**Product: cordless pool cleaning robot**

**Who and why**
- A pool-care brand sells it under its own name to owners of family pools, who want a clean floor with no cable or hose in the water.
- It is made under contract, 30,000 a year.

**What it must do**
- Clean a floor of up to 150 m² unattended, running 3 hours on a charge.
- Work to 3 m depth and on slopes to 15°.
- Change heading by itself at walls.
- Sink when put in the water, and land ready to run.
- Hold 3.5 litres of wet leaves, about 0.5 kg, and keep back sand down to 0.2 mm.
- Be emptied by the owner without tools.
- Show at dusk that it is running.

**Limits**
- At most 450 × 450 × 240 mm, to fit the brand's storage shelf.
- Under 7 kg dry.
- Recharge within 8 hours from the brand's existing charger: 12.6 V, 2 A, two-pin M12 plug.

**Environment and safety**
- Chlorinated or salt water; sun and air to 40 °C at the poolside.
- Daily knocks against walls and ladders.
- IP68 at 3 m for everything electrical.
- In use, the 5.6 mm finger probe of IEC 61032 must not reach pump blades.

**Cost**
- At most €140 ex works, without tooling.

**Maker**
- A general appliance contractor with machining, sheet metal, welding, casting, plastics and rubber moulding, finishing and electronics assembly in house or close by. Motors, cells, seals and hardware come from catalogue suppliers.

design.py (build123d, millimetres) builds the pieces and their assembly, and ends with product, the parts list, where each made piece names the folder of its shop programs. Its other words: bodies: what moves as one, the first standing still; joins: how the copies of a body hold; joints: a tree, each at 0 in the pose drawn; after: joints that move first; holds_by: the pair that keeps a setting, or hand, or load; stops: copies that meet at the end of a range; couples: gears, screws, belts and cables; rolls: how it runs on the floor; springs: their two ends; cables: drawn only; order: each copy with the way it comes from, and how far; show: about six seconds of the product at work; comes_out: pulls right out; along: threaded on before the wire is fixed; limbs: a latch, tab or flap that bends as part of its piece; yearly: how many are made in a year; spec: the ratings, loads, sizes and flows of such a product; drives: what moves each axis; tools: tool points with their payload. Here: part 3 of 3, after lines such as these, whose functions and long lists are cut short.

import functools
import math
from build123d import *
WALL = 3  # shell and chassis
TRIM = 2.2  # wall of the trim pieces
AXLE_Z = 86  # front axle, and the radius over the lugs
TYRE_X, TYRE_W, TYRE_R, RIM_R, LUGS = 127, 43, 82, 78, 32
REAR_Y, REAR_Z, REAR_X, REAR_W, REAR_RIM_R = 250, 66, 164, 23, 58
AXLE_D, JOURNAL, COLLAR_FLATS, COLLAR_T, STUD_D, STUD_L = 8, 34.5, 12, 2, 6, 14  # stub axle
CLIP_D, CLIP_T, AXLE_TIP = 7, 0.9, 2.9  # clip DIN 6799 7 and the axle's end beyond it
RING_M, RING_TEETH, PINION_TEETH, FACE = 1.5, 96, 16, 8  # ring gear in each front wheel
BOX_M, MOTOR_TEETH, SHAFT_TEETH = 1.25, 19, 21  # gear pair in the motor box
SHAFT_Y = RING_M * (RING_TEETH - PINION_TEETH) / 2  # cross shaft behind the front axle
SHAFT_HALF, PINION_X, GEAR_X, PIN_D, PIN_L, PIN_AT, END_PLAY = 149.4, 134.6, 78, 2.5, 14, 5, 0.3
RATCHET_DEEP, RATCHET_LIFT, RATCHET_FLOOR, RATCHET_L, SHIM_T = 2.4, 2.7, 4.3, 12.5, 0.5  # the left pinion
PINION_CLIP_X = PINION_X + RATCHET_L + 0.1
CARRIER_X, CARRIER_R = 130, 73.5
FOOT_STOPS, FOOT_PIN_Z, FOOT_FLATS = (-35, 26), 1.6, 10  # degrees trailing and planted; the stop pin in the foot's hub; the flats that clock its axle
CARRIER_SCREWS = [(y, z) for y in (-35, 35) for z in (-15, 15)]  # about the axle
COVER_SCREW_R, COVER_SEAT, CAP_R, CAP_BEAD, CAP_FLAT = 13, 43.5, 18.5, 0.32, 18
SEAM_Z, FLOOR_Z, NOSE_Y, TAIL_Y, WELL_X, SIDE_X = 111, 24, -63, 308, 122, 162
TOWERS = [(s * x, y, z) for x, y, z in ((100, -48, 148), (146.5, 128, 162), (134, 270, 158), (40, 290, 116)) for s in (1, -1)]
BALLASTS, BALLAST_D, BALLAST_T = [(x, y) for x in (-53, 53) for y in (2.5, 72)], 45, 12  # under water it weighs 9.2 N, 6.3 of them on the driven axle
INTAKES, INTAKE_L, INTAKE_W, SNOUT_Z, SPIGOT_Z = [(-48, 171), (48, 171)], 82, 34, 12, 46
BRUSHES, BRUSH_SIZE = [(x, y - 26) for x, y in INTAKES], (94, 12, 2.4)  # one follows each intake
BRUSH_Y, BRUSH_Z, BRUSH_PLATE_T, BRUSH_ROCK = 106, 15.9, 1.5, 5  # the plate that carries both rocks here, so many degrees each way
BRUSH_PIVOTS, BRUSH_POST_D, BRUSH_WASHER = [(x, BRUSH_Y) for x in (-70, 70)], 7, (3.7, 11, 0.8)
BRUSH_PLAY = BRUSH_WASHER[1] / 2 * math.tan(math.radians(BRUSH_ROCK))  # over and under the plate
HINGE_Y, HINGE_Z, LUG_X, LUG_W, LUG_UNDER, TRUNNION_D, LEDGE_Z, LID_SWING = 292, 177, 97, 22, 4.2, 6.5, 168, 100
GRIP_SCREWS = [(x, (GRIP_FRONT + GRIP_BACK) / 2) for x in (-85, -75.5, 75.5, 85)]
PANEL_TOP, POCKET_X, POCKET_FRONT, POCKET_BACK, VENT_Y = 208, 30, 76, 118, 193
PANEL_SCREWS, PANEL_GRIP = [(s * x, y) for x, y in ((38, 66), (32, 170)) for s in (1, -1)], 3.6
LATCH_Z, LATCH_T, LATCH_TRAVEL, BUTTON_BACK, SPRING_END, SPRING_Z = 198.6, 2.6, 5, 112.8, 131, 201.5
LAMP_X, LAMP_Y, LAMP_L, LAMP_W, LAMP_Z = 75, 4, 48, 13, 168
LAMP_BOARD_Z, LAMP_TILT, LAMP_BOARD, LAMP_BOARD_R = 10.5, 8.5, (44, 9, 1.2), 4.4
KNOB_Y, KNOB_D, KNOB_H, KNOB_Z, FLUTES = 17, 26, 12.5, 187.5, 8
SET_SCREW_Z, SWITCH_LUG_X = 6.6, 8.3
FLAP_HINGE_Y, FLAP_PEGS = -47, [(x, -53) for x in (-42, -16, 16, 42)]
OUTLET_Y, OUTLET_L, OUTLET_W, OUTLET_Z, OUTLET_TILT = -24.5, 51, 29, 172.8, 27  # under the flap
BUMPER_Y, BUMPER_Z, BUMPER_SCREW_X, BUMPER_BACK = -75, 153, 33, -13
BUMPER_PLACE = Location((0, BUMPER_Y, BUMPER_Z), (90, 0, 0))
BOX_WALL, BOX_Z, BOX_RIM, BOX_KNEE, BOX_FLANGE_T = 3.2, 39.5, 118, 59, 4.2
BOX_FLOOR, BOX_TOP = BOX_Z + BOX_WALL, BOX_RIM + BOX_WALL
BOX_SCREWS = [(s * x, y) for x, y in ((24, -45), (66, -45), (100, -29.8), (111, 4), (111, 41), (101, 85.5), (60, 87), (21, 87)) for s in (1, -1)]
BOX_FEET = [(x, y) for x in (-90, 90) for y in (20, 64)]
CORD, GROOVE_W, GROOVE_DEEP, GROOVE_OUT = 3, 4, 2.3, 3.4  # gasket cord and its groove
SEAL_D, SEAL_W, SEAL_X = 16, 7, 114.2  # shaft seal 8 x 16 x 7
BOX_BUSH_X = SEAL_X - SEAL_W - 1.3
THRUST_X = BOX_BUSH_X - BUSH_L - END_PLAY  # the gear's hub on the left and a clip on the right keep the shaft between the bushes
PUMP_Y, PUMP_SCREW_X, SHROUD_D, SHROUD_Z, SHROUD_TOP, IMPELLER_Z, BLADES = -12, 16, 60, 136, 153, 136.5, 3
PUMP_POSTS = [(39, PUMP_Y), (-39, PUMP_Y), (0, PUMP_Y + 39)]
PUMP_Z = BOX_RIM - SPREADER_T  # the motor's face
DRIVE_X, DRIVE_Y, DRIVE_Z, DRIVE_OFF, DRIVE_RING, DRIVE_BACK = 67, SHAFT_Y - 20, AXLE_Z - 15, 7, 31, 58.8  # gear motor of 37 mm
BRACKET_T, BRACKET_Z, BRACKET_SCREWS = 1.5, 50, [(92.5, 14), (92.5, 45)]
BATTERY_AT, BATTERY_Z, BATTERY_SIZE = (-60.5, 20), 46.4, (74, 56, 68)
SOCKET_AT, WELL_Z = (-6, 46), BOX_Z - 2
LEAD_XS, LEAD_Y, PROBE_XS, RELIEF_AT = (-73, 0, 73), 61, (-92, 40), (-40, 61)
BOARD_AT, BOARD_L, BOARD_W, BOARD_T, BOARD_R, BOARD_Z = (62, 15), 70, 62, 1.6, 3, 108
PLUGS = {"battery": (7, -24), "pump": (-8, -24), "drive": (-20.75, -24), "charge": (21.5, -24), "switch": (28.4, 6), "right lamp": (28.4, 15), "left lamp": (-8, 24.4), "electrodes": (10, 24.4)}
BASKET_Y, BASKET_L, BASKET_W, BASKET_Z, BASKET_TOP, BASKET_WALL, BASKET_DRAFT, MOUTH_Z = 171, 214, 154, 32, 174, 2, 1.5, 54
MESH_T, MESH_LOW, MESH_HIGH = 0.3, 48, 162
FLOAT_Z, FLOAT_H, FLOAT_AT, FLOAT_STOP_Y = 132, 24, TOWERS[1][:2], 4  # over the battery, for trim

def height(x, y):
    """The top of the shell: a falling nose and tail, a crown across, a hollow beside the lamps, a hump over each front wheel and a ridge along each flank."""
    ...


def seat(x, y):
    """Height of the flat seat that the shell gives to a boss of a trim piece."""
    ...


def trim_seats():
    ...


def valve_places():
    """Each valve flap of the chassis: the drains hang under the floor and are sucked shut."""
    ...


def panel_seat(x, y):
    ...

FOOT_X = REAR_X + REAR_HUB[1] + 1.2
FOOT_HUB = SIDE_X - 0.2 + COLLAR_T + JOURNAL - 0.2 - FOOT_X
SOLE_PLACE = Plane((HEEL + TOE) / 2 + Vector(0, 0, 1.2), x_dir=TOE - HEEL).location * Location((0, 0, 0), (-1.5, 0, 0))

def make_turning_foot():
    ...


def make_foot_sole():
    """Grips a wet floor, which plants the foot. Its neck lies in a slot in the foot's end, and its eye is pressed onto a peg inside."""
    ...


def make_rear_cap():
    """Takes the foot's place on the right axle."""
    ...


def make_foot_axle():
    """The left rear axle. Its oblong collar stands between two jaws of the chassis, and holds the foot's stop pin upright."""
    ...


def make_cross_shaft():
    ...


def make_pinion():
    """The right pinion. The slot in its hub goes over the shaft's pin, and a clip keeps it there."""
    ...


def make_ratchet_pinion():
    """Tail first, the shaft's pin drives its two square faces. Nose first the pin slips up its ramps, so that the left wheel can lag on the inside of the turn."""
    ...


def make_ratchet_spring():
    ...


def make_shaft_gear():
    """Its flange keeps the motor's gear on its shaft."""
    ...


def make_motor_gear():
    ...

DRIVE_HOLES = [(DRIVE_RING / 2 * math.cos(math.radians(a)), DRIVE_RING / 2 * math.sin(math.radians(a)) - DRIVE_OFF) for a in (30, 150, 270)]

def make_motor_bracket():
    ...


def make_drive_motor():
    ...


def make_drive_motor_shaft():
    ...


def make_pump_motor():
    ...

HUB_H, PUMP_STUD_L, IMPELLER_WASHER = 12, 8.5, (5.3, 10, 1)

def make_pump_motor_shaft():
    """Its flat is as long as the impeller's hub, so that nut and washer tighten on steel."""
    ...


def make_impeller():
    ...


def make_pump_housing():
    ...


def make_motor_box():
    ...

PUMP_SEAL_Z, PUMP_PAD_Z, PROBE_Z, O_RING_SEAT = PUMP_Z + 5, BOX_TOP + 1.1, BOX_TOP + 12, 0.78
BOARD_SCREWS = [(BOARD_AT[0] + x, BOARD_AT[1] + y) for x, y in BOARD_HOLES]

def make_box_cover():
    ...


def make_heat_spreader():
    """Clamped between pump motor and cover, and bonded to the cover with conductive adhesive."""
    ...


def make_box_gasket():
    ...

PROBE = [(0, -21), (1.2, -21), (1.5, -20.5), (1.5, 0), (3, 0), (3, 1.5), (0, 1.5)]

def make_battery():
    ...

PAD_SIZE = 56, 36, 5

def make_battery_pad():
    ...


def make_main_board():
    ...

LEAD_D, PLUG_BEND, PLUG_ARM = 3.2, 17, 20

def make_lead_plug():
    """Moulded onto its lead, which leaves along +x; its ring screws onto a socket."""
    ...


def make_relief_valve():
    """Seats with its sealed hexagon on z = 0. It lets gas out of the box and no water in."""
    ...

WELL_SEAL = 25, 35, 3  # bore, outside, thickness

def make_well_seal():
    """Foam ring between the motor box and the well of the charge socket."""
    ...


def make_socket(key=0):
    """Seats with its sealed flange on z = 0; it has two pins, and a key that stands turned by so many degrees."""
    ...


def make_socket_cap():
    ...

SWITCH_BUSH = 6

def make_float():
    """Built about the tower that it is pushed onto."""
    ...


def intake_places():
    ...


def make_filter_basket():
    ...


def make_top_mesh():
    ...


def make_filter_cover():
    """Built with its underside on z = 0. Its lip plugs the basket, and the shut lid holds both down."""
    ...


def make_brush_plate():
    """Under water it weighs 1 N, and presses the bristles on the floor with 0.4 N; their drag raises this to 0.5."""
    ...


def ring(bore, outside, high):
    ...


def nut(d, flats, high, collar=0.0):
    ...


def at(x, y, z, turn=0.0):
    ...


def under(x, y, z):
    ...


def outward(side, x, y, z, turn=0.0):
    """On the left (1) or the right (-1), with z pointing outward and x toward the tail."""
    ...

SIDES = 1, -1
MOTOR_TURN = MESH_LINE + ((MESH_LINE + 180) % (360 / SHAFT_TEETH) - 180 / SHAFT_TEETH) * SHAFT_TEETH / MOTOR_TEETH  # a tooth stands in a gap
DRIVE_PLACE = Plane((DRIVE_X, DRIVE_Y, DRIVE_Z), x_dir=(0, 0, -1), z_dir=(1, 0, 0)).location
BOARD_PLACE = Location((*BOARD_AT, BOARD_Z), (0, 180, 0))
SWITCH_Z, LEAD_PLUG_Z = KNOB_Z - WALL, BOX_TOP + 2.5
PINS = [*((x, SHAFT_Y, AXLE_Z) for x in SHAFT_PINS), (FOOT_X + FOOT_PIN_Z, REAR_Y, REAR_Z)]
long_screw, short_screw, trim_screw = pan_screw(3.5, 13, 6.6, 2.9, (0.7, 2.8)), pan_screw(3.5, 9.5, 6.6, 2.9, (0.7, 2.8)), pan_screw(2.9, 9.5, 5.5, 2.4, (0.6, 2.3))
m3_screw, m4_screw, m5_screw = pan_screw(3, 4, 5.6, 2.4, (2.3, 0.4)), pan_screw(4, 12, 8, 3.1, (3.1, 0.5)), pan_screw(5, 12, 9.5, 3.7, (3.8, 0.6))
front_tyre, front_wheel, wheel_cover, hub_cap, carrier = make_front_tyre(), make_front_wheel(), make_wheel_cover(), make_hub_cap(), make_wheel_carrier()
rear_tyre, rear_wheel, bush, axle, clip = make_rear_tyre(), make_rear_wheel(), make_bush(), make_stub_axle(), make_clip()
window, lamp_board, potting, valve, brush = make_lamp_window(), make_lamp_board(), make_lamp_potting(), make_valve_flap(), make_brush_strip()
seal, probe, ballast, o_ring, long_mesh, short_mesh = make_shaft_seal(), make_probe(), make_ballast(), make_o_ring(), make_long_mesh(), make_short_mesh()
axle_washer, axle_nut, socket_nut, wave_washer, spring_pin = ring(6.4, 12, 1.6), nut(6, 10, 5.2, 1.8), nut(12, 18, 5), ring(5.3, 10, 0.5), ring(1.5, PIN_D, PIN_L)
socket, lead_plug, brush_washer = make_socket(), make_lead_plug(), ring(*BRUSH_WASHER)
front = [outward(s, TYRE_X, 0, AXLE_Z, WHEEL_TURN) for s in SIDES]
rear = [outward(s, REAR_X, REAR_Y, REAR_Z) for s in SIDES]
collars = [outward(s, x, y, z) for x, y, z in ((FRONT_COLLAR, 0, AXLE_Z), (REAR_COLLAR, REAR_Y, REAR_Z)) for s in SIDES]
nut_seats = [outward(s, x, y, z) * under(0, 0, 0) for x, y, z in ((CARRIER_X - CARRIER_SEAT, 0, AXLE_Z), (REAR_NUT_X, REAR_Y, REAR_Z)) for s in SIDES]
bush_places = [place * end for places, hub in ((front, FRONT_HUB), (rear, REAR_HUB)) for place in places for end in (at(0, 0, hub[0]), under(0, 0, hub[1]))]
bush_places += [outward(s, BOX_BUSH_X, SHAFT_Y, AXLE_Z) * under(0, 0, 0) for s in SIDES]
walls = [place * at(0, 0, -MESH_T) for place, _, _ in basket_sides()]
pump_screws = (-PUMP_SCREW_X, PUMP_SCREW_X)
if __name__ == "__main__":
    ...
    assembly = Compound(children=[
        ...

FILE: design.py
        *[place * at(0, 0, COVER_SEAT + TRIM) * hub_cap for place in front],  # Hub cap
        *[place * rear_tyre for place in rear],  # Rear tyre
        *[place * rear_wheel for place in rear],  # Rear wheel
        outward(1, FOOT_X, REAR_Y, REAR_Z) * make_turning_foot(),  # Turning foot-1
        outward(1, FOOT_X, REAR_Y, REAR_Z) * SOLE_PLACE * make_foot_sole(),  # Foot sole-1
        outward(-1, FOOT_X, REAR_Y, REAR_Z) * make_rear_cap(),  # Rear cap-1
        *[place * bush for place in bush_places],  # Bush
        *[collars[k] * axle for k in (0, 1, 3)],  # Stub axle
        collars[2] * make_foot_axle(),  # Foot axle-1
        *[place * at(0, 0, COLLAR_T + JOURNAL) * clip for place in collars],  # Axle clip
        *[place * axle_washer for place in nut_seats],  # Axle washer
        *[place * at(0, 0, 1.6) * axle_nut for place in nut_seats],  # Axle nut
        *[outward(s, CARRIER_X, 0, AXLE_Z) * carrier for s in SIDES],  # Wheel carrier
        outward(1, 0, SHAFT_Y, AXLE_Z) * make_cross_shaft(),  # Cross shaft-1
        outward(-1, PINION_X, SHAFT_Y, AXLE_Z) * make_pinion(),  # Pinion-1
        outward(1, PINION_X, SHAFT_Y, AXLE_Z) * make_ratchet_pinion(),  # Ratchet pinion-1
        outward(1, PINION_X + RATCHET_FLOOR, SHAFT_Y, AXLE_Z) * make_ratchet_spring(),  # Ratchet spring-1
        outward(1, PINION_CLIP_X - SHIM_T, SHAFT_Y, AXLE_Z) * ring(AXLE_D + 0.1, 14, SHIM_T),  # Ratchet shim-1
        outward(1, PINION_CLIP_X, SHAFT_Y, AXLE_Z) * clip,  # Ratchet clip-1
        *[outward(-1, x, SHAFT_Y, AXLE_Z, -90) * clip for x in (THRUST_X - CLIP_T, PINION_CLIP_X)],  # Shaft clip
        outward(1, GEAR_X, SHAFT_Y, AXLE_Z) * make_shaft_gear(),  # Shaft gear-1
        *[at(x, y, z - PIN_L / 2) * spring_pin for x, y, z in PINS],  # Spring pin
        outward(1, GEAR_X, DRIVE_Y, DRIVE_Z, MOTOR_TURN) * make_motor_gear(),  # Motor gear-1
        DRIVE_PLACE * make_drive_motor(),  # Drive motor-1
        outward(1, DRIVE_X, DRIVE_Y, DRIVE_Z, MOTOR_TURN) * make_drive_motor_shaft(),  # Drive motor shaft-1
        Location() * make_motor_bracket(),  # Motor bracket-1
        Location() * make_motor_box(),  # Motor box-1
        Location() * make_box_cover(),  # Box cover-1
        at(0, 0, BOX_RIM - GROOVE_DEEP + CORD / 2) * make_box_gasket(),  # Box gasket-1
        *[place * seal for place in (*(outward(s, BOX_BUSH_X + 1, SHAFT_Y, AXLE_Z) for s in SIDES), *(at(0, PUMP_Y, PUMP_SEAL_Z + k * SEAL_W) for k in (0, 1)))],  # Shaft seal
        at(0, 0, PUMP_Z) * make_heat_spreader(),  # Heat spreader-1
        at(0, PUMP_Y, PUMP_Z) * make_pump_motor(),  # Pump motor-1
        at(0, PUMP_Y, PUMP_Z) * make_pump_motor_shaft(),  # Pump motor shaft-1
        at(0, PUMP_Y, IMPELLER_Z) * make_impeller(),  # Impeller-1
        at(0, PUMP_Y, IMPELLER_Z + HUB_H) * ring(*IMPELLER_WASHER),  # Impeller washer-1
        at(0, PUMP_Y, IMPELLER_Z + HUB_H + IMPELLER_WASHER[2]) * nut(5, 8, 4.7, 1.5),  # Impeller nut-1
        Location() * make_pump_housing(),  # Pump housing-1
        *[at(x, PUMP_Y, PUMP_PAD_Z - O_RING_SEAT / 2) * o_ring for x in pump_screws],  # Screw O-ring
        *[at(x, PUMP_Y, PUMP_PAD_Z) * m4_screw for x in pump_screws],  # Pump motor screw
        at(*BATTERY_AT, BATTERY_Z) * make_battery(),  # Battery pack-1
        at(*BATTERY_AT, BOX_RIM - PAD_SIZE[2]) * make_battery_pad(),  # Battery pad-1
        BOARD_PLACE * make_main_board(),  # Main board-1
        *[under(x, LEAD_Y, BOX_TOP) * socket for x in LEAD_XS[::2]],  # Lead socket
        *[at(x, LEAD_Y, LEAD_PLUG_Z, 180 * (x > 0)) * lead_plug for x in LEAD_XS[::2]],  # Lead plug
        under(LEAD_XS[1], LEAD_Y, BOX_TOP) * make_socket(45),  # Coded lead socket-1
        at(LEAD_XS[1], LEAD_Y, LEAD_PLUG_Z) * make_lead_plug(),  # Coded lead plug-1
        at(*RELIEF_AT, BOX_TOP) * make_relief_valve(),  # Relief valve-1
        *[place * socket_nut for place in (at(*SOCKET_AT, BOX_FLOOR), *(under(x, LEAD_Y, BOX_RIM) for x in LEAD_XS), under(*RELIEF_AT, BOX_RIM))],  # Socket nut
        *[at(x, LEAD_Y, PROBE_Z) * probe for x in PROBE_XS],  # Water electrode
        at(*SOCKET_AT, BOX_Z) * socket,  # Charge socket-1
        at(*SOCKET_AT, BOX_Z - WELL_SEAL[2]) * make_well_seal(),  # Well seal-1
        at(*SOCKET_AT, BOX_Z - 2.5) * make_socket_cap(),  # Socket cap-1
        *[at(x, y, FLOOR_Z + WALL) * ballast for x, y in BALLASTS],  # Ballast
        *[under(x, y, FLOOR_Z) * wave_washer for x, y in BALLASTS],  # Ballast washer
        *[under(x, y, FLOOR_Z - 0.5) * m5_screw for x, y in BALLASTS],  # Ballast screw
        at(*FLOAT_AT, FLOAT_Z) * make_float(),  # Float-1
        Location() * make_filter_basket(),  # Filter basket-1
        *[place * long_mesh for place in walls[::2]],  # Long filter mesh
        *[place * short_mesh for place in walls[1::2]],  # Short filter mesh
        at(0, 0, BASKET_TOP - MESH_T) * make_top_mesh(),  # Top filter mesh-1
        at(0, 0, BASKET_TOP) * make_filter_cover(),  # Filter cover-1
        *[place * valve for place in intake_places() + valve_places()],  # Valve flap
        at(0, 0, BRUSH_Z) * make_brush_plate(),  # Brush plate-1
        *[at(x, y, BRUSH_Z) * brush for x, y in BRUSHES],  # Brush strip
        *[under(x, y, BRUSH_Z - BRUSH_PLAY) * brush_washer for x, y in BRUSH_PIVOTS],  # Brush washer
        *[under(x, y, z - 3) * long_screw for x, y, z in TOWERS],  # Shell screw
        *[under(x, y, LEDGE_Z - WALL) * long_screw for x, y in GRIP_SCREWS],  # Grip screw
        *[BUMPER_PLACE * under(x, 0, BUMPER_BACK - 3.2) * long_screw for x in (-BUMPER_SCREW_X, BUMPER_SCREW_X)],  # Bumper screw
        *[at(x, y, BOX_TOP) * long_screw for x, y in BOX_SCREWS],  # Box screw
        *[under(x, y, FLOOR_Z) * long_screw for x, y in BOX_FEET],  # Box foot screw
        *[at(x, y, SHROUD_Z + WALL) * long_screw for x, y in PUMP_POSTS],  # Pump screw
        *[outward(s, CARRIER_X + WALL, y, AXLE_Z + z) * long_screw for s in SIDES for y, z in CARRIER_SCREWS],  # Carrier screw
        *[at(x, y, BRACKET_Z + BRACKET_T) * short_screw for x, y in BRACKET_SCREWS],  # Bracket screw
        *[DRIVE_PLACE * at(x, y, BRACKET_T) * m3_screw for x, y in DRIVE_HOLES],  # Drive motor screw
        *[under(x, y, seat(x, y) - 2.5) * trim_screw for x, y in trim_seats()],  # Trim screw
        *[under(x, y, panel_seat(x, y) - PANEL_GRIP) * trim_screw for x, y in PANEL_SCREWS],  # Panel screw
        *[under(x, y, BOARD_Z - BOARD_T) * trim_screw for x, y in BOARD_SCREWS],  # Board screw
        *[place * at(0, 0, 0, 120 * k) * at(COVER_SCREW_R, 0, COVER_SEAT + TRIM) * trim_screw for place in front for k in range(3)],  # Wheel cover screw
        *[under(x, y, BRUSH_Z - BRUSH_PLAY - BRUSH_WASHER[2]) * short_screw for x, y in BRUSH_PIVOTS],  # Brush screw
    ])


NAVY, GREY, SOFT_GREY, CREAM = "#1f2c5c plastic", "#b9bfc4 plastic", "#b4b8b6 rubber", "#dcd8c8 plastic"


def made(name, material, finish, **more):
    return {name: {"folder": name.lower().replace(" ", "_"), "material": material, "finish": finish, **more}}


def bought(names, what, **more):
    return {name: {"bought": what, **more} for name in names.split(", ")}


def steel(names, what):
    return bought(names, what, material="stainless steel 316", finish="stainless steel")


def thread(male, d, pitch, a, b, x=0.0, y=0.0):
    return {"male": male, "d": d, "pitch": pitch, "from": [x, y, a], "to": [x, y, b]}


def lead_ends(name, code):
    rating = f"M12, 2 pins, {code}-coded key, IP68, 24 V 2 A"
    return {**bought(f"{name} socket", f"sealed panel socket {rating}, with sealing ring", material="plastic", finish="black plastic", grams=7, threads=[thread(True, 12, 1.5, 0, 9), thread(True, 12, 1, -2.5, -10)]),
            **bought(f"{name} plug", f"sealed angled cable plug {rating}, moulded onto its lead", material="plastic", finish="black plastic", grams=6, threads=[thread(False, 12, 1, 0, 7.8)])}


def copies(name, *numbers):
    """Copies 1 to n of a piece, or those from one number to another."""
    return [f"{name}-{k}" for k in range(numbers[0] if len(numbers) > 1 else 1, numbers[-1] + 1)]


def put(what, way, travel, **more):
    return {"put": [what] if isinstance(what, str) else what, "from": list(way), "travel": travel, **more}


def group(name, first, *steps):
    return {"group": name, "steps": [{"put": [first] if isinstance(first, str) else first}, *steps]}


def hinge(name, moves, point, axis, on="hull", **more):
    return {"name": name, "type": "hinge", "on": on, "moves": moves, "at": list(point), "axis": list(axis), **more}


def cable(d, finish, *points):
    return {"d": d, "finish": finish, "through": [["hull", list(p), list(Vector(way).normalized())] for p, way in points]}


def plug(name, pin=0.0):
    """Where a lead enters its plug on the main board, and which way."""
    x, y, face = BOARD_AT[0] - PLUGS[name][0], BOARD_AT[1] + PLUGS[name][1], BOARD_Z - BOARD_T
    if name in ("switch", "right lamp"):
        return (x - 6.2, y + pin, face - 2.6), LEFT
    if name in ("left lamp", "electrodes"):
        return (x + pin, y + 6.2, face - 2.6), AHEAD
    return (x + pin, y, face - (10.5 if name in ("battery", "pump") else 7)), UP


def socket_tag(k, pin):
    return (LEAD_XS[k] + 2.5 * pin, LEAD_Y, BOX_TOP - 13), DOWN


def lead_plug_end(k):
    way = -1 if LEAD_XS[k] > 0 else 1
    return (LEAD_XS[k] + way * PLUG_ARM, LEAD_Y, LEAD_PLUG_Z + PLUG_BEND), (-way, 0, 0)


def valve_limb(name, k):
    """Valve flap k bends in front of its pegs."""
    place = Plane((intake_places() + valve_places())[k] * at(0, 7, 1.5))
    return {"name": name, "of": f"Valve flap-{k + 1}", "box": [[-40, -16, -1], [40, 7, 3]], "at": rounded(place.origin), "axis": rounded(-place.x_dir), "range": [0, 55]}


UP, DOWN, LEFT, RIGHT, AHEAD, ASTERN = (0, 0, 1), (0, 0, -1), (1, 0, 0), (-1, 0, 0), (0, -1, 0), (0, 1, 0)

GEAR_MOTOR, PUMP_MOTOR = "gear motor 37 mm, 12 V, 200 rpm, 0.18 N m", "brushed DC pump motor 42 x 56, 12 V 28 W, 3000 rpm, 0.06 N m, ball bearings, suppressed, stainless D shaft"
SWITCH = "sealed rotary switch IP68, off-on with detent, 24 V 0.5 A, M10 bush, locating lug, potted lead"
WHEEL_RATIO, EFFICIENCY, MOTOR_TORQUE, LOADED_RPM = RING_TEETH / PINION_TEETH * SHAFT_TEETH / MOTOR_TEETH, 0.77, 0.18, 170  # two meshes and two seals; at 11.1 V
WHEEL_TORQUE = round(MOTOR_TORQUE * WHEEL_RATIO * EFFICIENCY, 1)

PIECES = {
    **made("Chassis", "ASA", GREY), **made("Shell", "ASA", NAVY), **made("Grip", "ASA", NAVY), **made("Keeper", "ASA", GREY), **made("Plinth", "ASA", NAVY),
    **made("Left pad", "ASA", GREY), **made("Right pad", "ASA", GREY), **made("Nose flap", "TPE", SOFT_GREY), **made("Bumper", "ASA", "#b4b8b6 plastic"),
    **made("Lamp window", "PC", "#a08a70 clear"), **made("Lamp board", "FR4", "black plastic"), **made("Knob", "ABS", "chrome", threads=[{"male": False, "d": 3, "pitch": 0.5, "from": [0, KNOB_D / 2, SET_SCREW_Z], "to": [0, 1.5, SET_SCREW_Z]}]),
    **made("Lid", "PC", "#7d7873 clear"), **made("Latch panel", "ASA", GREY), **made("Latch", "acetal (POM)", GREY), **made("Latch spring", "stainless steel 304", "stainless steel"),
    **made("Front tyre", "TPE", SOFT_GREY), **made("Front wheel", "acetal (POM)", "black plastic"), **made("Wheel cover", "ASA", GREY), **made("Hub cap", "ASA", "#8c8a8c plastic"),
    **made("Rear tyre", "TPE", SOFT_GREY), **made("Rear wheel", "ASA", GREY), **made("Turning foot", "ASA", "#b4b8b6 plastic"), **made("Foot sole", "TPE", SOFT_GREY), **made("Rear cap", "ASA", GREY),
    **made("Bush", "acetal (POM)", "white plastic"), **made("Wheel carrier", "ASA", GREY),
    **{k: v for name in ("Stub", "Foot") for k, v in made(f"{name} axle", "stainless steel 316", "stainless steel", threads=[thread(True, STUD_D, 1, -STUD_L, -1.2)]).items()},
    **made("Cross shaft", "stainless steel 316", "stainless steel"), **made("Pinion", "acetal (POM)", "white plastic"), **made("Shaft gear", "acetal (POM)", "white plastic"),
    **made("Ratchet pinion", "acetal (POM)", "white plastic"), **made("Ratchet spring", "stainless steel 304", "stainless steel"),
    **made("Motor gear", "PA6", "black plastic"), **made("Motor bracket", "galvanised steel DX51D", "zinc steel"),
    **made("Motor box", "PC-ABS", "#3a3d42 plastic"), **made("Box cover", "PC-ABS", "#3a3d42 plastic"), **made("Box gasket", "silicone", "#c8501e rubber"),
    **made("Impeller", "PP-GF30", "black plastic"), **made("Pump housing", "ABS", "#3a3d42 plastic"), **made("Battery pad", "foam", "black rubber"),
    **made("Heat spreader", "aluminium 3003-H14", "aluminium"), **made("Well seal", "foam", "black rubber"),
    **made("Main board", "FR4", "green paint"), **made("Water electrode", "stainless steel 316", "stainless steel"),
    **made("Ballast", "stainless steel 316", "stainless steel", threads=[thread(False, 5, 0.8, 0, BALLAST_T)]), **made("Float", "foam", "white plastic"),  # rigid, with closed cells
    **made("Filter basket", "ABS", CREAM), **made("Filter cover", "ABS", CREAM), **made("Valve flap", "silicone", "white rubber"), **made("Brush strip", "TPE", SOFT_GREY),
    **made("Brush plate", "stainless steel 316", "stainless steel"),
    **{k: v for name in ("Long", "Short", "Top") for k, v in made(f"{name} filter mesh", "fabric", "#a5a3a0 plastic").items()},  # woven polyester, 180 micrometres
    **bought("Drive motor", GEAR_MOTOR, material="steel", finish="zinc steel", grams=153, threads=[thread(False, 3, 0.5, 0, -3, x, y) for x, y in DRIVE_HOLES]),
    **bought("Drive motor shaft", GEAR_MOTOR, material="steel", finish="steel", grams=7),
    **bought("Pump motor", PUMP_MOTOR, material="steel", finish="zinc steel", grams=270, threads=[thread(False, 4, 0.7, 0, -7, x) for x in (-PUMP_SCREW_X, PUMP_SCREW_X)]),
    **bought("Pump motor shaft", PUMP_MOTOR, material="stainless steel 316", finish="stainless steel", grams=20,
             threads=[thread(True, 5, 0.8, IMPELLER_Z - PUMP_Z + HUB_H, IMPELLER_Z - PUMP_Z + HUB_H + PUMP_STUD_L)]),
    **bought("Battery pack", "lithium-ion battery pack 3S4P of 18650 cells, 11.1 V 10.4 Ah, with protection board (volts, current and temperature), thermistor and plug", material="plastic", finish="#2a62b8 plastic", grams=600),
    **bought("Main switch", SWITCH, material="plastic", finish="black plastic", grams=9, threads=[thread(True, 10, 0.75, 0, SWITCH_BUSH)]),
    **bought("Main switch shaft", SWITCH, material="stainless steel 316", finish="stainless steel", grams=3),
    **bought("Charge socket", "sealed charge socket M12, 2 pins, keyed, IP68, 12.6 V 2 A, with sealing ring", material="plastic", finish="black plastic", grams=7,
             threads=[thread(True, 12, 1.5, 0, 9), thread(True, 12, 1, -2.5, -10)]),
    **bought("Socket cap", "sealing screw cap M12 x 1, IP68, with O-ring and finger tab", material="plastic", finish="black plastic", grams=2, threads=[thread(False, 12, 1, 0, -7.8)]),
    **lead_ends("Lead", "A"), **lead_ends("Coded lead", "B"),  # the switch's lead has another key than the lamps' leads
    **bought("Relief valve", "pressure relief vent M12 x 1.5 for battery housings, opens at 0.15 bar, IP68, with sealing ring", material="plastic", finish="black plastic", grams=4, threads=[thread(True, 12, 1.5, 0, -9)]),
    **bought("Socket nut", "nylon locknut M12 x 1.5", material="plastic", finish="black plastic", grams=1, threads=[thread(False, 12, 1.5, 0, 5)]),
    **bought("Shaft seal", "rotary shaft seal 8 x 16 x 7, type AS, FKM, stainless spring", material="rubber FKM", finish="black rubber", grams=2.4),  # packed with grease; the pump has two
    **bought("Lamp potting", "polyurethane potting resin", material="resin", finish="black plastic", grams=5),
    **bought("Screw O-ring", "ORING 4x1"),
    **steel("Spring pin", "slotted spring pin ISO 8752 2.5 x 14, stainless"),
    **steel("Shell screw, Grip screw, Bumper screw, Box screw, Box foot screw, Pump screw, Carrier screw", "TAPPING 3.5x13"), **steel("Bracket screw, Brush screw", "TAPPING 3.5x9.5"),
    **steel("Trim screw, Panel screw, Board screw, Wheel cover screw", "TAPPING 2.9x9.5"), **steel("Brush washer", "large washer 3.7 x 11 x 0.8, stainless, ISO 7093"),
    **steel("Drive motor screw", "ISO7045 M3x4"), **steel("Pump motor screw", "ISO7045 M4x12"),  # the thread lock of these five is a dry nylon patch, since a liquid one cracks the box's PC-ABS
    **steel("Ballast screw", "ISO7045 M5x12"), **steel("Knob screw", "ISO4026 M3x6"), **steel("Ratchet shim", "shim ring 8 x 14 x 0.5, stainless, DIN 988"),
    **steel("Axle washer", "ISO7089 M6"), **steel("Axle nut", "ISO7040 M6"), **steel("Impeller washer", "ISO7089 M5"), **steel("Impeller nut", "ISO7040 M5"),
    **bought("Switch nut", "thin panel nut M10x0.75, hexagon 12, 2 thick, stainless", material="stainless steel 316", finish="stainless steel", threads=[thread(False, 10, 0.75, 0, 2)]),
    **steel("Ballast washer", "DIN137 M5"), **steel("Axle clip, Ratchet clip, Shaft clip", "DIN6799 7"),
}


def front_set(n):
    return [f"Front wheel-{n}", f"Front tyre-{n}", f"Wheel cover-{n}", f"Hub cap-{n}", *copies("Bush", 2 * n - 1, 2 * n), *copies("Wheel cover screw", 3 * n - 2, 3 * n)]


def rear_set(n):
    return [f"Rear wheel-{n}", f"Rear tyre-{n}", *copies("Bush", 2 * n + 3, 2 * n + 4)]


def carrier_steps(n, out, back):
    return [group(f"carrier {n}", f"Wheel carrier-{n}", put(f"Stub axle-{n}", out, 20), put(f"Axle washer-{n}", back, 20), put(f"Axle nut-{n}", back, 20)),
            put(f"@carrier {n}", out, 40), put(copies("Carrier screw", 4 * n - 3, 4 * n), out, 20)]


def wheel_steps(n, out, back):
    return [group(f"front wheel {n}", f"Front wheel-{n}", put(f"Bush-{2 * n - 1}", back, 20), put(f"Bush-{2 * n}", out, 20), put(f"Front tyre-{n}", back, 50)),
            put(f"@front wheel {n}", out, 55), put(f"Axle clip-{n}", AHEAD, 9), put(f"Wheel cover-{n}", out, 20), put(copies("Wheel cover screw", 3 * n - 2, 3 * n), out, 20), put(f"Hub cap-{n}", out, 15)]


def rear_wheel_steps(n, out, back):
    return [group(f"rear wheel {n}", f"Rear wheel-{n}", put(f"Bush-{2 * n + 3}", back, 20), put(f"Bush-{2 * n + 4}", out, 20), put(f"Rear tyre-{n}", out, 30)), put(f"@rear wheel {n}", out, 45)]


def lamp_steps(n):
    return [group(f"lamp {n}", f"Lamp window-{n}", put(f"Lamp board-{n}", DOWN, 15), {"put": [f"Lamp potting-{n}"], "in_place": "poured"}), put(f"@lamp {n}", DOWN, 30)]


def rounded(vector):
    return [round(v, 4) for v in vector]


MESHES = "Long filter mesh-1", "Short filter mesh-1", "Long filter mesh-2", "Short filter mesh-2"
ORDER = [
    {"put": ["Chassis-1"]}, put(copies("Ballast", len(BALLASTS)), UP, 100), put(copies("Ballast washer", len(BALLASTS)), DOWN, 15), put(copies("Ballast screw", len(BALLASTS)), DOWN, 20), put(copies("Valve flap", 3, 4), DOWN, 15),
    group("brush", "Brush plate-1", put(copies("Brush strip", 2), DOWN, 15)), put("@brush", DOWN, 15), put(copies("Brush washer", 2), DOWN, 20), put(copies("Brush screw", 2), DOWN, 30),
    group("left rear axle", "Foot axle-1", *rear_wheel_steps(1, LEFT, RIGHT), put("Spring pin-4", UP, 70),
          group("foot", "Turning foot-1", put("Foot sole-1", rounded(-Plane(outward(1, 0, 0, 0) * SOLE_PLACE).z_dir), 20)), put("@foot", LEFT, 20), put("Axle clip-3", AHEAD, 15)),
    put("@left rear axle", LEFT, 20), put("Axle washer-3", RIGHT, 20), put("Axle nut-3", RIGHT, 20), put("Stub axle-3", RIGHT, 20), put("Axle washer-4", LEFT, 20), put("Axle nut-4", LEFT, 20),
    # The motor box is built, wired, shut and leak-tested on the bench; the service loops let its cover lie open beside the tub
    group("motor box", "Motor box-1", put("Bush-9", LEFT, 20), put("Bush-10", RIGHT, 20), put("Charge socket-1", DOWN, 30), put("Socket nut-1", UP, 90), put("Socket cap-1", DOWN, 20), put("Well seal-1", DOWN, 30),
          group("drive", ["Drive motor-1", "Drive motor shaft-1"], put("Motor bracket-1", LEFT, 30), put(copies("Drive motor screw", 3), LEFT, 35), put("Motor gear-1", LEFT, 25)),
          put("@drive", UP, 80), put(copies("Bracket screw", 2), UP, 80), {"put": ["Shaft gear-1"], "path": [[0, 1.8, 1.35], [0, 0, 60]]},
          put("Cross shaft-1", LEFT, 310), put("Spring pin-2", UP, 50), put("Shaft clip-1", UP, 50), put("Shaft seal-1", LEFT, 50), put("Shaft seal-2", RIGHT, 50), put(["Spring pin-1", "Spring pin-3"], UP, 25),
          put("Battery pack-1", UP, 90), put("Box gasket-1", UP, 15),
          group("box cover", "Box cover-1", put("Shaft seal-3", UP, 25), put("Shaft seal-4", UP, 15), put("Heat spreader-1", DOWN, 15), put(["Pump motor-1", "Pump motor shaft-1"], DOWN, 50), put(copies("Screw O-ring", 2), UP, 15),
                put(copies("Pump motor screw", 2), UP, 25), put(copies("Water electrode", 2), UP, 25), put([*copies("Lead socket", 2), "Coded lead socket-1", "Relief valve-1"], UP, 25),
                put(copies("Socket nut", 2, 5), DOWN, 15), put("Battery pad-1", DOWN, 15), put("Main board-1", DOWN, 20), put(copies("Board screw", 4), DOWN, 20)),
          put("@box cover", UP, 80), put(copies("Box screw", len(BOX_SCREWS)), UP, 25),
          put("Impeller-1", UP, 30), put("Impeller washer-1", UP, 15), put("Impeller nut-1", UP, 15), put("Pump housing-1", UP, 30), put(copies("Pump screw", 3), UP, 50)),
    # It is let down into the chassis whole; the carriers' pilots set it in line, and only then is it screwed down
    put("@motor box", UP, 100), *carrier_steps(1, LEFT, RIGHT), *carrier_steps(2, RIGHT, LEFT), put(copies("Box foot screw", 4), DOWN, 20), put("Pinion-1", RIGHT, 25), put("Shaft clip-2", UP, 15),
    put("Ratchet pinion-1", LEFT, 25), put("Ratchet spring-1", LEFT, 20), put("Ratchet shim-1", LEFT, 15), put("Ratchet clip-1", AHEAD, 15),
    group("shell", "Shell-1", *lamp_steps(1), *lamp_steps(2), put(["Main switch-1", "Main switch shaft-1"], DOWN, 30), put("Switch nut-1", UP, 20), put("Knob-1", UP, 20), put("Knob screw-1", ASTERN, 15),
          put("Nose flap-1", UP, 20), put("Plinth-1", AHEAD, 25), put("Bumper-1", AHEAD, 25), put(copies("Bumper screw", 2), ASTERN, 14),
          group("lid", "Lid-1", put("Latch-1", UP, 15), put("Latch spring-1", UP, 15), put("Latch panel-1", UP, 20), put(copies("Panel screw", 4), DOWN, 20)),
          put("@lid", UP, 40), put("Grip-1", UP, 25), put(copies("Grip screw", 4), DOWN, 25),
          put(["Keeper-1", "Left pad-1", "Right pad-1"], UP, 20), put(copies("Trim screw", 6), DOWN, 25)),
    put("Float-1", UP, 60), put([*copies("Lead plug", 2), "Coded lead plug-1"], UP, 15),
    group("filter", "Filter basket-1", put(copies("Valve flap", 2), UP, 130), *({"put": [name], "path": [[-5 * math.sin(k * math.pi / 2), 5 * math.cos(k * math.pi / 2), 0], [0, 0, 140]]} for k, name in enumerate(MESHES)),
          group("filter cover", "Filter cover-1", put("Top filter mesh-1", DOWN, 15)), put("@filter cover", UP, 15)),
    put("@filter", UP, 160), put("@shell", UP, 100), put(copies("Shell screw", len(TOWERS)), DOWN, 150), *wheel_steps(1, LEFT, RIGHT), *wheel_steps(2, RIGHT, LEFT),
    *rear_wheel_steps(2, RIGHT, LEFT), put("Rear cap-1", RIGHT, 20), put("Axle clip-4", AHEAD, 15),
]

RED, BLACK = "red plastic", "black plastic"
WIRES, LAMP_WIRES = ((1, RED), (-1, BLACK)), ((-1, RED), (1, BLACK))
PUMP_TAG_Z, DRIVE_TAG = PUMP_Z - 62, (DRIVE_X - DRIVE_BACK, DRIVE_Y - DRIVE_OFF)
CABLES = [
    # The leads from tub to cover have service loops, and are about 200 mm long
    cable(4.5, BLACK, ((BATTERY_AT[0] + BATTERY_SIZE[0] / 2, 13.3, 79), LEFT), ((8, 12.6, 79), LEFT), ((45, 6, 82), (8, -1, 0)), ((78, 4, 77), (4, 0, -1)), ((93.5, -11.5, 71), (0, -4, -1)),
          ((76, -27, 66), RIGHT), ((57.5, -17.5, 76), (-3, 6, 7)), plug("battery")),
    *(cable(1.6, colour, ((*DRIVE_TAG, DRIVE_Z + 11 * s), RIGHT), ((-1, 25, DRIVE_Z + 8 * s - 2), (0, -5, -2 * s - 1)), ((9, 13.5, 60 + 1.5 * s), (5, -1, -1 - s / 2)), ((28, -3, 55.5 + s), (1, -4, 0)), ((29, -17, 55.5 + s), AHEAD),
            ((39, -27, 55.5 + s), LEFT), ((73, -27, 55.5 + s), LEFT), ((92 - s, -10, 56 + s), ASTERN), ((86 - s, -1 - s, 63), (-4, 0, 5)), ((82.75 - 1.25 * s, -9, 86), UP), plug("drive", -1.25 * s)) for s, colour in WIRES),
    *(cable(1.6, colour, ((SOCKET_AT[0] - 2.5 * s, SOCKET_AT[1], BOX_Z + 13), UP), ((-9 - 1.5 * s, 34, 68), AHEAD), ((-9 - 1.5 * s, 24, 70), (0, -8, 1)), ((4, 12.3, 71 - 1.2 * s), LEFT),
            ((30, 1 + s, 66), (5, -2, -3)), ((50, -1 + s, 50), LEFT), ((68, -1 + s, 50), LEFT), ((78, -1 + s, 60), UP), ((68, -1 + s, 70), RIGHT), ((54 + s, -2 + s, 70 + 1.2 * s), (-8, -1, 0)),
            ((40.5 + 2.5 * s, -9, 86), UP), plug("charge", 2.5 * s)) for s, colour in WIRES),
    cable(2.2, BLACK, ((15, PUMP_Y, PUMP_TAG_Z), DOWN), ((24, PUMP_Y, 45.5), LEFT), ((57, -9, 46), LEFT), ((68, -9, 57), UP), plug("pump", -2)),
    cable(2.2, RED, ((-15, PUMP_Y, PUMP_TAG_Z), DOWN), ((-6, -14.5, 45.5), (4, -1, 0)), ((14, -17, 45.5), LEFT), ((60, -14, 46), (3, 1, 0)), ((72, -9, 59), UP), plug("pump", 2)),
    cable(1.4, RED, ((PROBE_XS[1], LEAD_Y, PROBE_Z + PROBE[0][1]), DOWN), ((45, 55, 104.5), (4, -4, -1)), plug("electrodes", -3)),
    cable(1.4, BLACK, ((PROBE_XS[0], LEAD_Y, PROBE_Z + PROBE[0][1]), DOWN), ((-85, 67, 104), (3, 2, 0)), ((-65, 70, 103), LEFT), ((40, 69, 102), LEFT), ((55, 55, 102), AHEAD), plug("electrodes", 3)),
    *(cable(1.4, colour, socket_tag(2, s), ((LEAD_XS[2] + 2 * s - 1, LEAD_Y - 6.5, 102.5), (-1, -5, 0)), plug("left lamp", s)) for s, colour in LAMP_WIRES),
    *(cable(1.4, colour, socket_tag(0, s), ((LEAD_XS[0] + 10, LEAD_Y - 3 + s, 99 + s), LEFT), ((-25, 57 + s, 98), (5, -1, 0)), ((6, 34 + s, 97), (4, -3, 0)), plug("right lamp", s)) for s, colour in LAMP_WIRES),
    *(cable(1.4, colour, socket_tag(1, s), ((2 * s, LEAD_Y - 7, 102.5), AHEAD), ((1 + s, 34, 103), AHEAD), ((16, 21 + 2 * s, 103.8), LEFT), plug("switch", 2 * s)) for s, colour in WIRES),
    *(cable(LEAD_D, BLACK, ((s * LAMP_X, LAMP_Y, LAMP_Z + LAMP_BOARD_Z), DOWN), ((s * LAMP_X, LAMP_Y, 163), DOWN), ((s * 63, LAMP_Y + 5, 149), (-s * 2, 1, 0)), ((s * 41, 32, 145), ASTERN),
            ((s * 41, LEAD_Y - 12, 142), ASTERN), lead_plug_end(1 + s)) for s in SIDES),
    cable(LEAD_D, BLACK, ((0, KNOB_Y, SWITCH_Z - 11), DOWN), ((4, 29, 159), (2, 3, -1)), ((22, 38, 151), (5, 2, -2)), ((32, LEAD_Y - 11, 144), (0, 5, -1)), lead_plug_end(1)),
]

LID_OPEN = {"latch": LATCH_TRAVEL, "lid": LID_SWING}

product = {
    "name": "Cordless pool cleaning robot",
    "yearly": 30000,
    "pieces": PIECES,
    "bodies": {
        "hull": ["Chassis-1"], "left wheel": front_set(1), "right wheel": front_set(2), "left rear wheel": rear_set(1), "right rear wheel": rear_set(2),
        "cross shaft": ["Cross shaft-1", "Shaft gear-1", "Pinion-1", "Ratchet spring-1", "Ratchet shim-1", "Ratchet clip-1", *copies("Shaft clip", 2), *copies("Spring pin", 3)],
        "ratchet": ["Ratchet pinion-1"], "drive motor": ["Drive motor shaft-1", "Motor gear-1"],
        "impeller": ["Impeller-1", "Pump motor shaft-1", "Impeller washer-1", "Impeller nut-1"], "turning foot": ["Turning foot-1", "Foot sole-1"], "knob": ["Knob-1", "Knob screw-1", "Main switch shaft-1"],
        "lid": ["Lid-1", "Latch panel-1", "Latch spring-1", *copies("Panel screw", 4)], "latch": ["Latch-1"],
        "filter": ["Filter basket-1", *MESHES, *copies("Valve flap", 2)], "filter cover": ["Filter cover-1", "Top filter mesh-1"], "brush": ["Brush plate-1", *copies("Brush strip", 2)],
    },
    # The tyres are stretched on over a ring, the bushes have a bead, the soft pegs of flaps and brushes are pulled through their holes and the potting is poured
    "joins": [
        *([f"Bush-{k + 1}", f"{name}-{k // 2 % 2 + 1}", "press"] for k, name in enumerate(["Front wheel"] * 4 + ["Rear wheel"] * 4)),
        *(join for n in (1, 2) for join in (
            [f"Bush-{8 + n}", "Motor box-1", "press"], [f"Shaft seal-{n + 2}", "Box cover-1", "press"], [f"Front tyre-{n}", f"Front wheel-{n}", "press"], [f"Rear tyre-{n}", f"Rear wheel-{n}", "press"],
            [f"Hub cap-{n}", f"Wheel cover-{n}", "snap"], [f"Lamp window-{n}", "Shell-1", "glue"], [f"Lamp potting-{n}", f"Lamp window-{n}", "glue"],
            [f"Shaft seal-{n}", "Motor box-1", "press"], [f"Water electrode-{n}", "Box cover-1", "glue"],
            [f"Valve flap-{n}", "Filter basket-1", "snap"], [f"Valve flap-{n + 2}", "Chassis-1", "snap"], [f"Brush strip-{n}", "Brush plate-1", "snap"])),
        *([pin, "Cross shaft-1", "press"] for pin in copies("Spring pin", 3)), *([mesh, "Filter basket-1", "glue"] for mesh in MESHES),
        ["Top filter mesh-1", "Filter cover-1", "glue"], ["Battery pad-1", "Box cover-1", "glue"], ["Heat spreader-1", "Box cover-1", "glue"], ["Well seal-1", "Motor box-1", "glue"],
        ["Motor gear-1", "Drive motor shaft-1", "press"], ["Nose flap-1", "Shell-1", "snap"], ["Spring pin-4", "Foot axle-1", "press"], ["Foot sole-1", "Turning foot-1", "press"], ["Float-1", "Chassis-1", "press"],
    ],
    "joints": [
        hinge("left wheel", "left wheel", (TYRE_X + TYRE_W / 2, 0, AXLE_Z), LEFT), hinge("right wheel", "right wheel", (-TYRE_X - TYRE_W / 2, 0, AXLE_Z), LEFT),
        hinge("left rear wheel", "left rear wheel", (REAR_X + REAR_W / 2, REAR_Y, REAR_Z), LEFT), hinge("right rear wheel", "right rear wheel", (-REAR_X - REAR_W / 2, REAR_Y, REAR_Z), LEFT),
        hinge("cross shaft", "cross shaft", (0, SHAFT_Y, AXLE_Z), LEFT), hinge("drive motor", "drive motor", (DRIVE_X, DRIVE_Y, DRIVE_Z), LEFT),
        hinge("pump", "impeller", (0, PUMP_Y, IMPELLER_Z), DOWN),
        # The left pinion also turns on the shaft while it slides
        {"name": "ratchet", "type": "slide", "on": "cross shaft", "moves": "ratchet", "at": [PINION_X, SHAFT_Y, AXLE_Z], "axis": LEFT, "range": [0, RATCHET_LIFT]},
        # The floor swings the foot: tail first it trails; nose first it digs in, lifts the tail and stays against its stop
        hinge("turning foot", "turning foot", (FOOT_X + FOOT_HUB / 2, REAR_Y, REAR_Z), LEFT, range=list(FOOT_STOPS), holds_by="load", lifted=True),
        # The brushes ride on the floor under their plate's weight, and follow it 3.5 mm up and down
        hinge("brush", "brush", (0, BRUSH_Y, BRUSH_Z + BRUSH_PLATE_T / 2), LEFT, range=[-BRUSH_ROCK, BRUSH_ROCK], holds_by="load", lifted=True),
        hinge("switch", "knob", (0, KNOB_Y, KNOB_Z), UP, range=[-90, 0], holds_by=["Main switch shaft-1", "Main switch-1"]),
        hinge("lid", "lid", (0, HINGE_Y, HINGE_Z), RIGHT, range=[0, LID_SWING], after={"latch": LATCH_TRAVEL}, holds_by="hand"),
        {"name": "latch", "type": "slide", "on": "lid", "moves": "latch", "at": [0, POCKET_FRONT, LATCH_Z], "axis": ASTERN, "range": [0, LATCH_TRAVEL]},
        {"name": "filter", "type": "slide", "on": "hull", "moves": "filter", "at": [0, BASKET_Y, BASKET_Z], "axis": UP, "range": [0, 170], "comes_out": True, "holds_by": "hand", "after": LID_OPEN},
        {"name": "filter cover", "type": "slide", "on": "filter", "moves": "filter cover", "at": [0, BASKET_Y, BASKET_TOP], "axis": UP, "range": [0, 50], "comes_out": True, "holds_by": "hand", "after": LID_OPEN},
    ],
    "stops": [{"joint": "lid", "at": LID_SWING, "between": ["Lid-1", "Shell-1"]}, {"joint": "latch", "at": LATCH_TRAVEL, "between": ["Latch-1", "Latch panel-1"]},
              {"joint": "latch", "at": 0, "between": ["Latch-1", "Lid-1"]}, {"joint": "ratchet", "at": 0, "between": ["Ratchet pinion-1", "Spring pin-3"]},
              {"joint": "ratchet", "at": RATCHET_LIFT, "between": ["Ratchet pinion-1", "Ratchet shim-1"]},
              *({"joint": "turning foot", "at": angle, "between": ["Turning foot-1", "Spring pin-4"]} for angle in FOOT_STOPS),
              *({"joint": "brush", "at": s * BRUSH_ROCK, "between": ["Brush plate-1", "Chassis-1"]} for s in SIDES)],
    "couples": [
        {"follows": "cross shaft", "drive": "right wheel", "ratio": RING_TEETH / PINION_TEETH, "between": ["Pinion-1", "Front wheel-2"]},
        # The left wheel follows only tail first; nose first its ratchet slips, and the robot turns about a point 0.4 m to its left
        {"follows": "left wheel", "drive": "cross shaft", "ratio": PINION_TEETH / RING_TEETH, "between": ["Front wheel-1", "Ratchet pinion-1"]},
        {"follows": "drive motor", "drive": "cross shaft", "ratio": -SHAFT_TEETH / MOTOR_TEETH, "between": ["Motor gear-1", "Shaft gear-1"]},
    ],
    "drives": [
        {"joint": "right wheel", "by": ["Drive motor-1", "Drive motor shaft-1"], "rated": WHEEL_TORQUE, "peak": 3 * WHEEL_TORQUE, "speed": round(6 * LOADED_RPM / WHEEL_RATIO)},
        {"joint": "pump", "by": ["Pump motor-1", "Pump motor shaft-1"], "rated": 0.06, "peak": 0.18, "speed": 6 * 2650},
    ],
    "rolls": {"along": AHEAD, "driven_by": "right wheel",
              "wheels": [["left wheel", "Front tyre-1"], ["right wheel", "Front tyre-2"], ["left rear wheel", "Rear tyre-1"], ["right rear wheel", "Rear tyre-2"]]},
    "limbs": [
        {"name": "nose flap", "of": "Nose flap-1", "box": [[-60, FLAP_HINGE_Y, 165], [60, 0, 215]], "at": [0, FLAP_HINGE_Y, height(0, FLAP_HINGE_Y) + 2], "axis": LEFT, "range": [0, 60]},
        *(valve_limb(name, k) for k, name in enumerate(("right intake", "left intake", "left drain", "right drain"))),
    ],
    "springs": [{"copy": "Latch spring-1", "from": ["latch", [0, BUTTON_BACK, SPRING_Z]], "to": ["lid", [0, SPRING_END, SPRING_Z]]},
                {"copy": "Ratchet spring-1", "from": ["ratchet", [PINION_X + RATCHET_FLOOR, SHAFT_Y, AXLE_Z]], "to": ["cross shaft", [PINION_CLIP_X - SHIM_T, SHAFT_Y, AXLE_Z]]}],
    "tools": [{"on": "Filter basket-1", "at": [0, BASKET_Y, BASKET_Z + BASKET_WALL], "payload_kg": 0.5}],
    # Rails: the pack gives 11.1 V through a 10 A fuse and the main FET, 2.8 A in work; from this or from the charger an LM78M05 makes 5 V, 60 mA, and an MCP1700 3.3 V, 2 mA.
    # Charge socket, J4: 12.6 V 2 A through a 3 A fuse and two FETs back to back, which the controller turns on only while the pack's thermistor, J1, reads 0 to 45 C.
    # Pump motor: 3.5 A slow fuse, FET of 14 A, shunt and amplifier of 1 V an ampere, plug J2 of 10 A. Drive motor: DRV8870 limited to 1.5 A, J3. A gyro and accelerometer on the board tell walls and turns.
    # The knob's switch, J5, opens the main FET and so stops both motors. Lamps: J6 and J7. Water electrodes: J8.
    # The red leads of pump, charge socket and lamps are plus, and go to pin 1 of their plugs; the pump motor then turns clockwise, seen from above.
    # Only the two lamps share a kind of plug
    "cables": CABLES,
    "order": ORDER,
    "show": [
        {"move": {"switch": -90}, "seconds": 0.5}, {"light": True, "seconds": 0.2},
        {"move": {"right wheel": -60, "pump": 720, "nose flap": 45, "right intake": 50, "left intake": 50, "turning foot": -10}, "seconds": 0.5, "steady": True},
        {"move": {"right wheel": -270, "pump": 2880}, "seconds": 1.5, "steady": True},
        {"move": {"right wheel": -240, "pump": 3240, "turning foot": FOOT_STOPS[1]}, "seconds": 0.3, "steady": True},
        {"move": {"right wheel": -195, "pump": 3780, "ratchet": RATCHET_DEEP}, "seconds": 0.35, "steady": True}, {"move": {"right wheel": -150, "pump": 4320, "ratchet": 0}, "seconds": 0.35, "steady": True},
        {"move": {"switch": 0, "nose flap": 0, "right intake": 0, "left intake": 0, "latch": LATCH_TRAVEL}, "seconds": 0.5},
        {"move": {"lid": LID_SWING}, "seconds": 1}, {"move": {"filter cover": 50}, "seconds": 0.4}, {"move": {"filter": 160}, "seconds": 0.9},
    ],
    "spec": {"size": [406, 402, 211], "grams": 6000, "volts": 11.1, "watts": 32, "run_hours": 3, "ip": 68, "depth_m": 3, "ambient": 40,
             "flows": [{"of": "water", "bar": 0.1, "in": [*INTAKES[0], FLOOR_Z + 2], "out": [6, OUTLET_Y, OUTLET_Z + 3], "open": {"nose flap": 45, "right intake": 50, "left intake": 50}, "bore": 8}]},
}
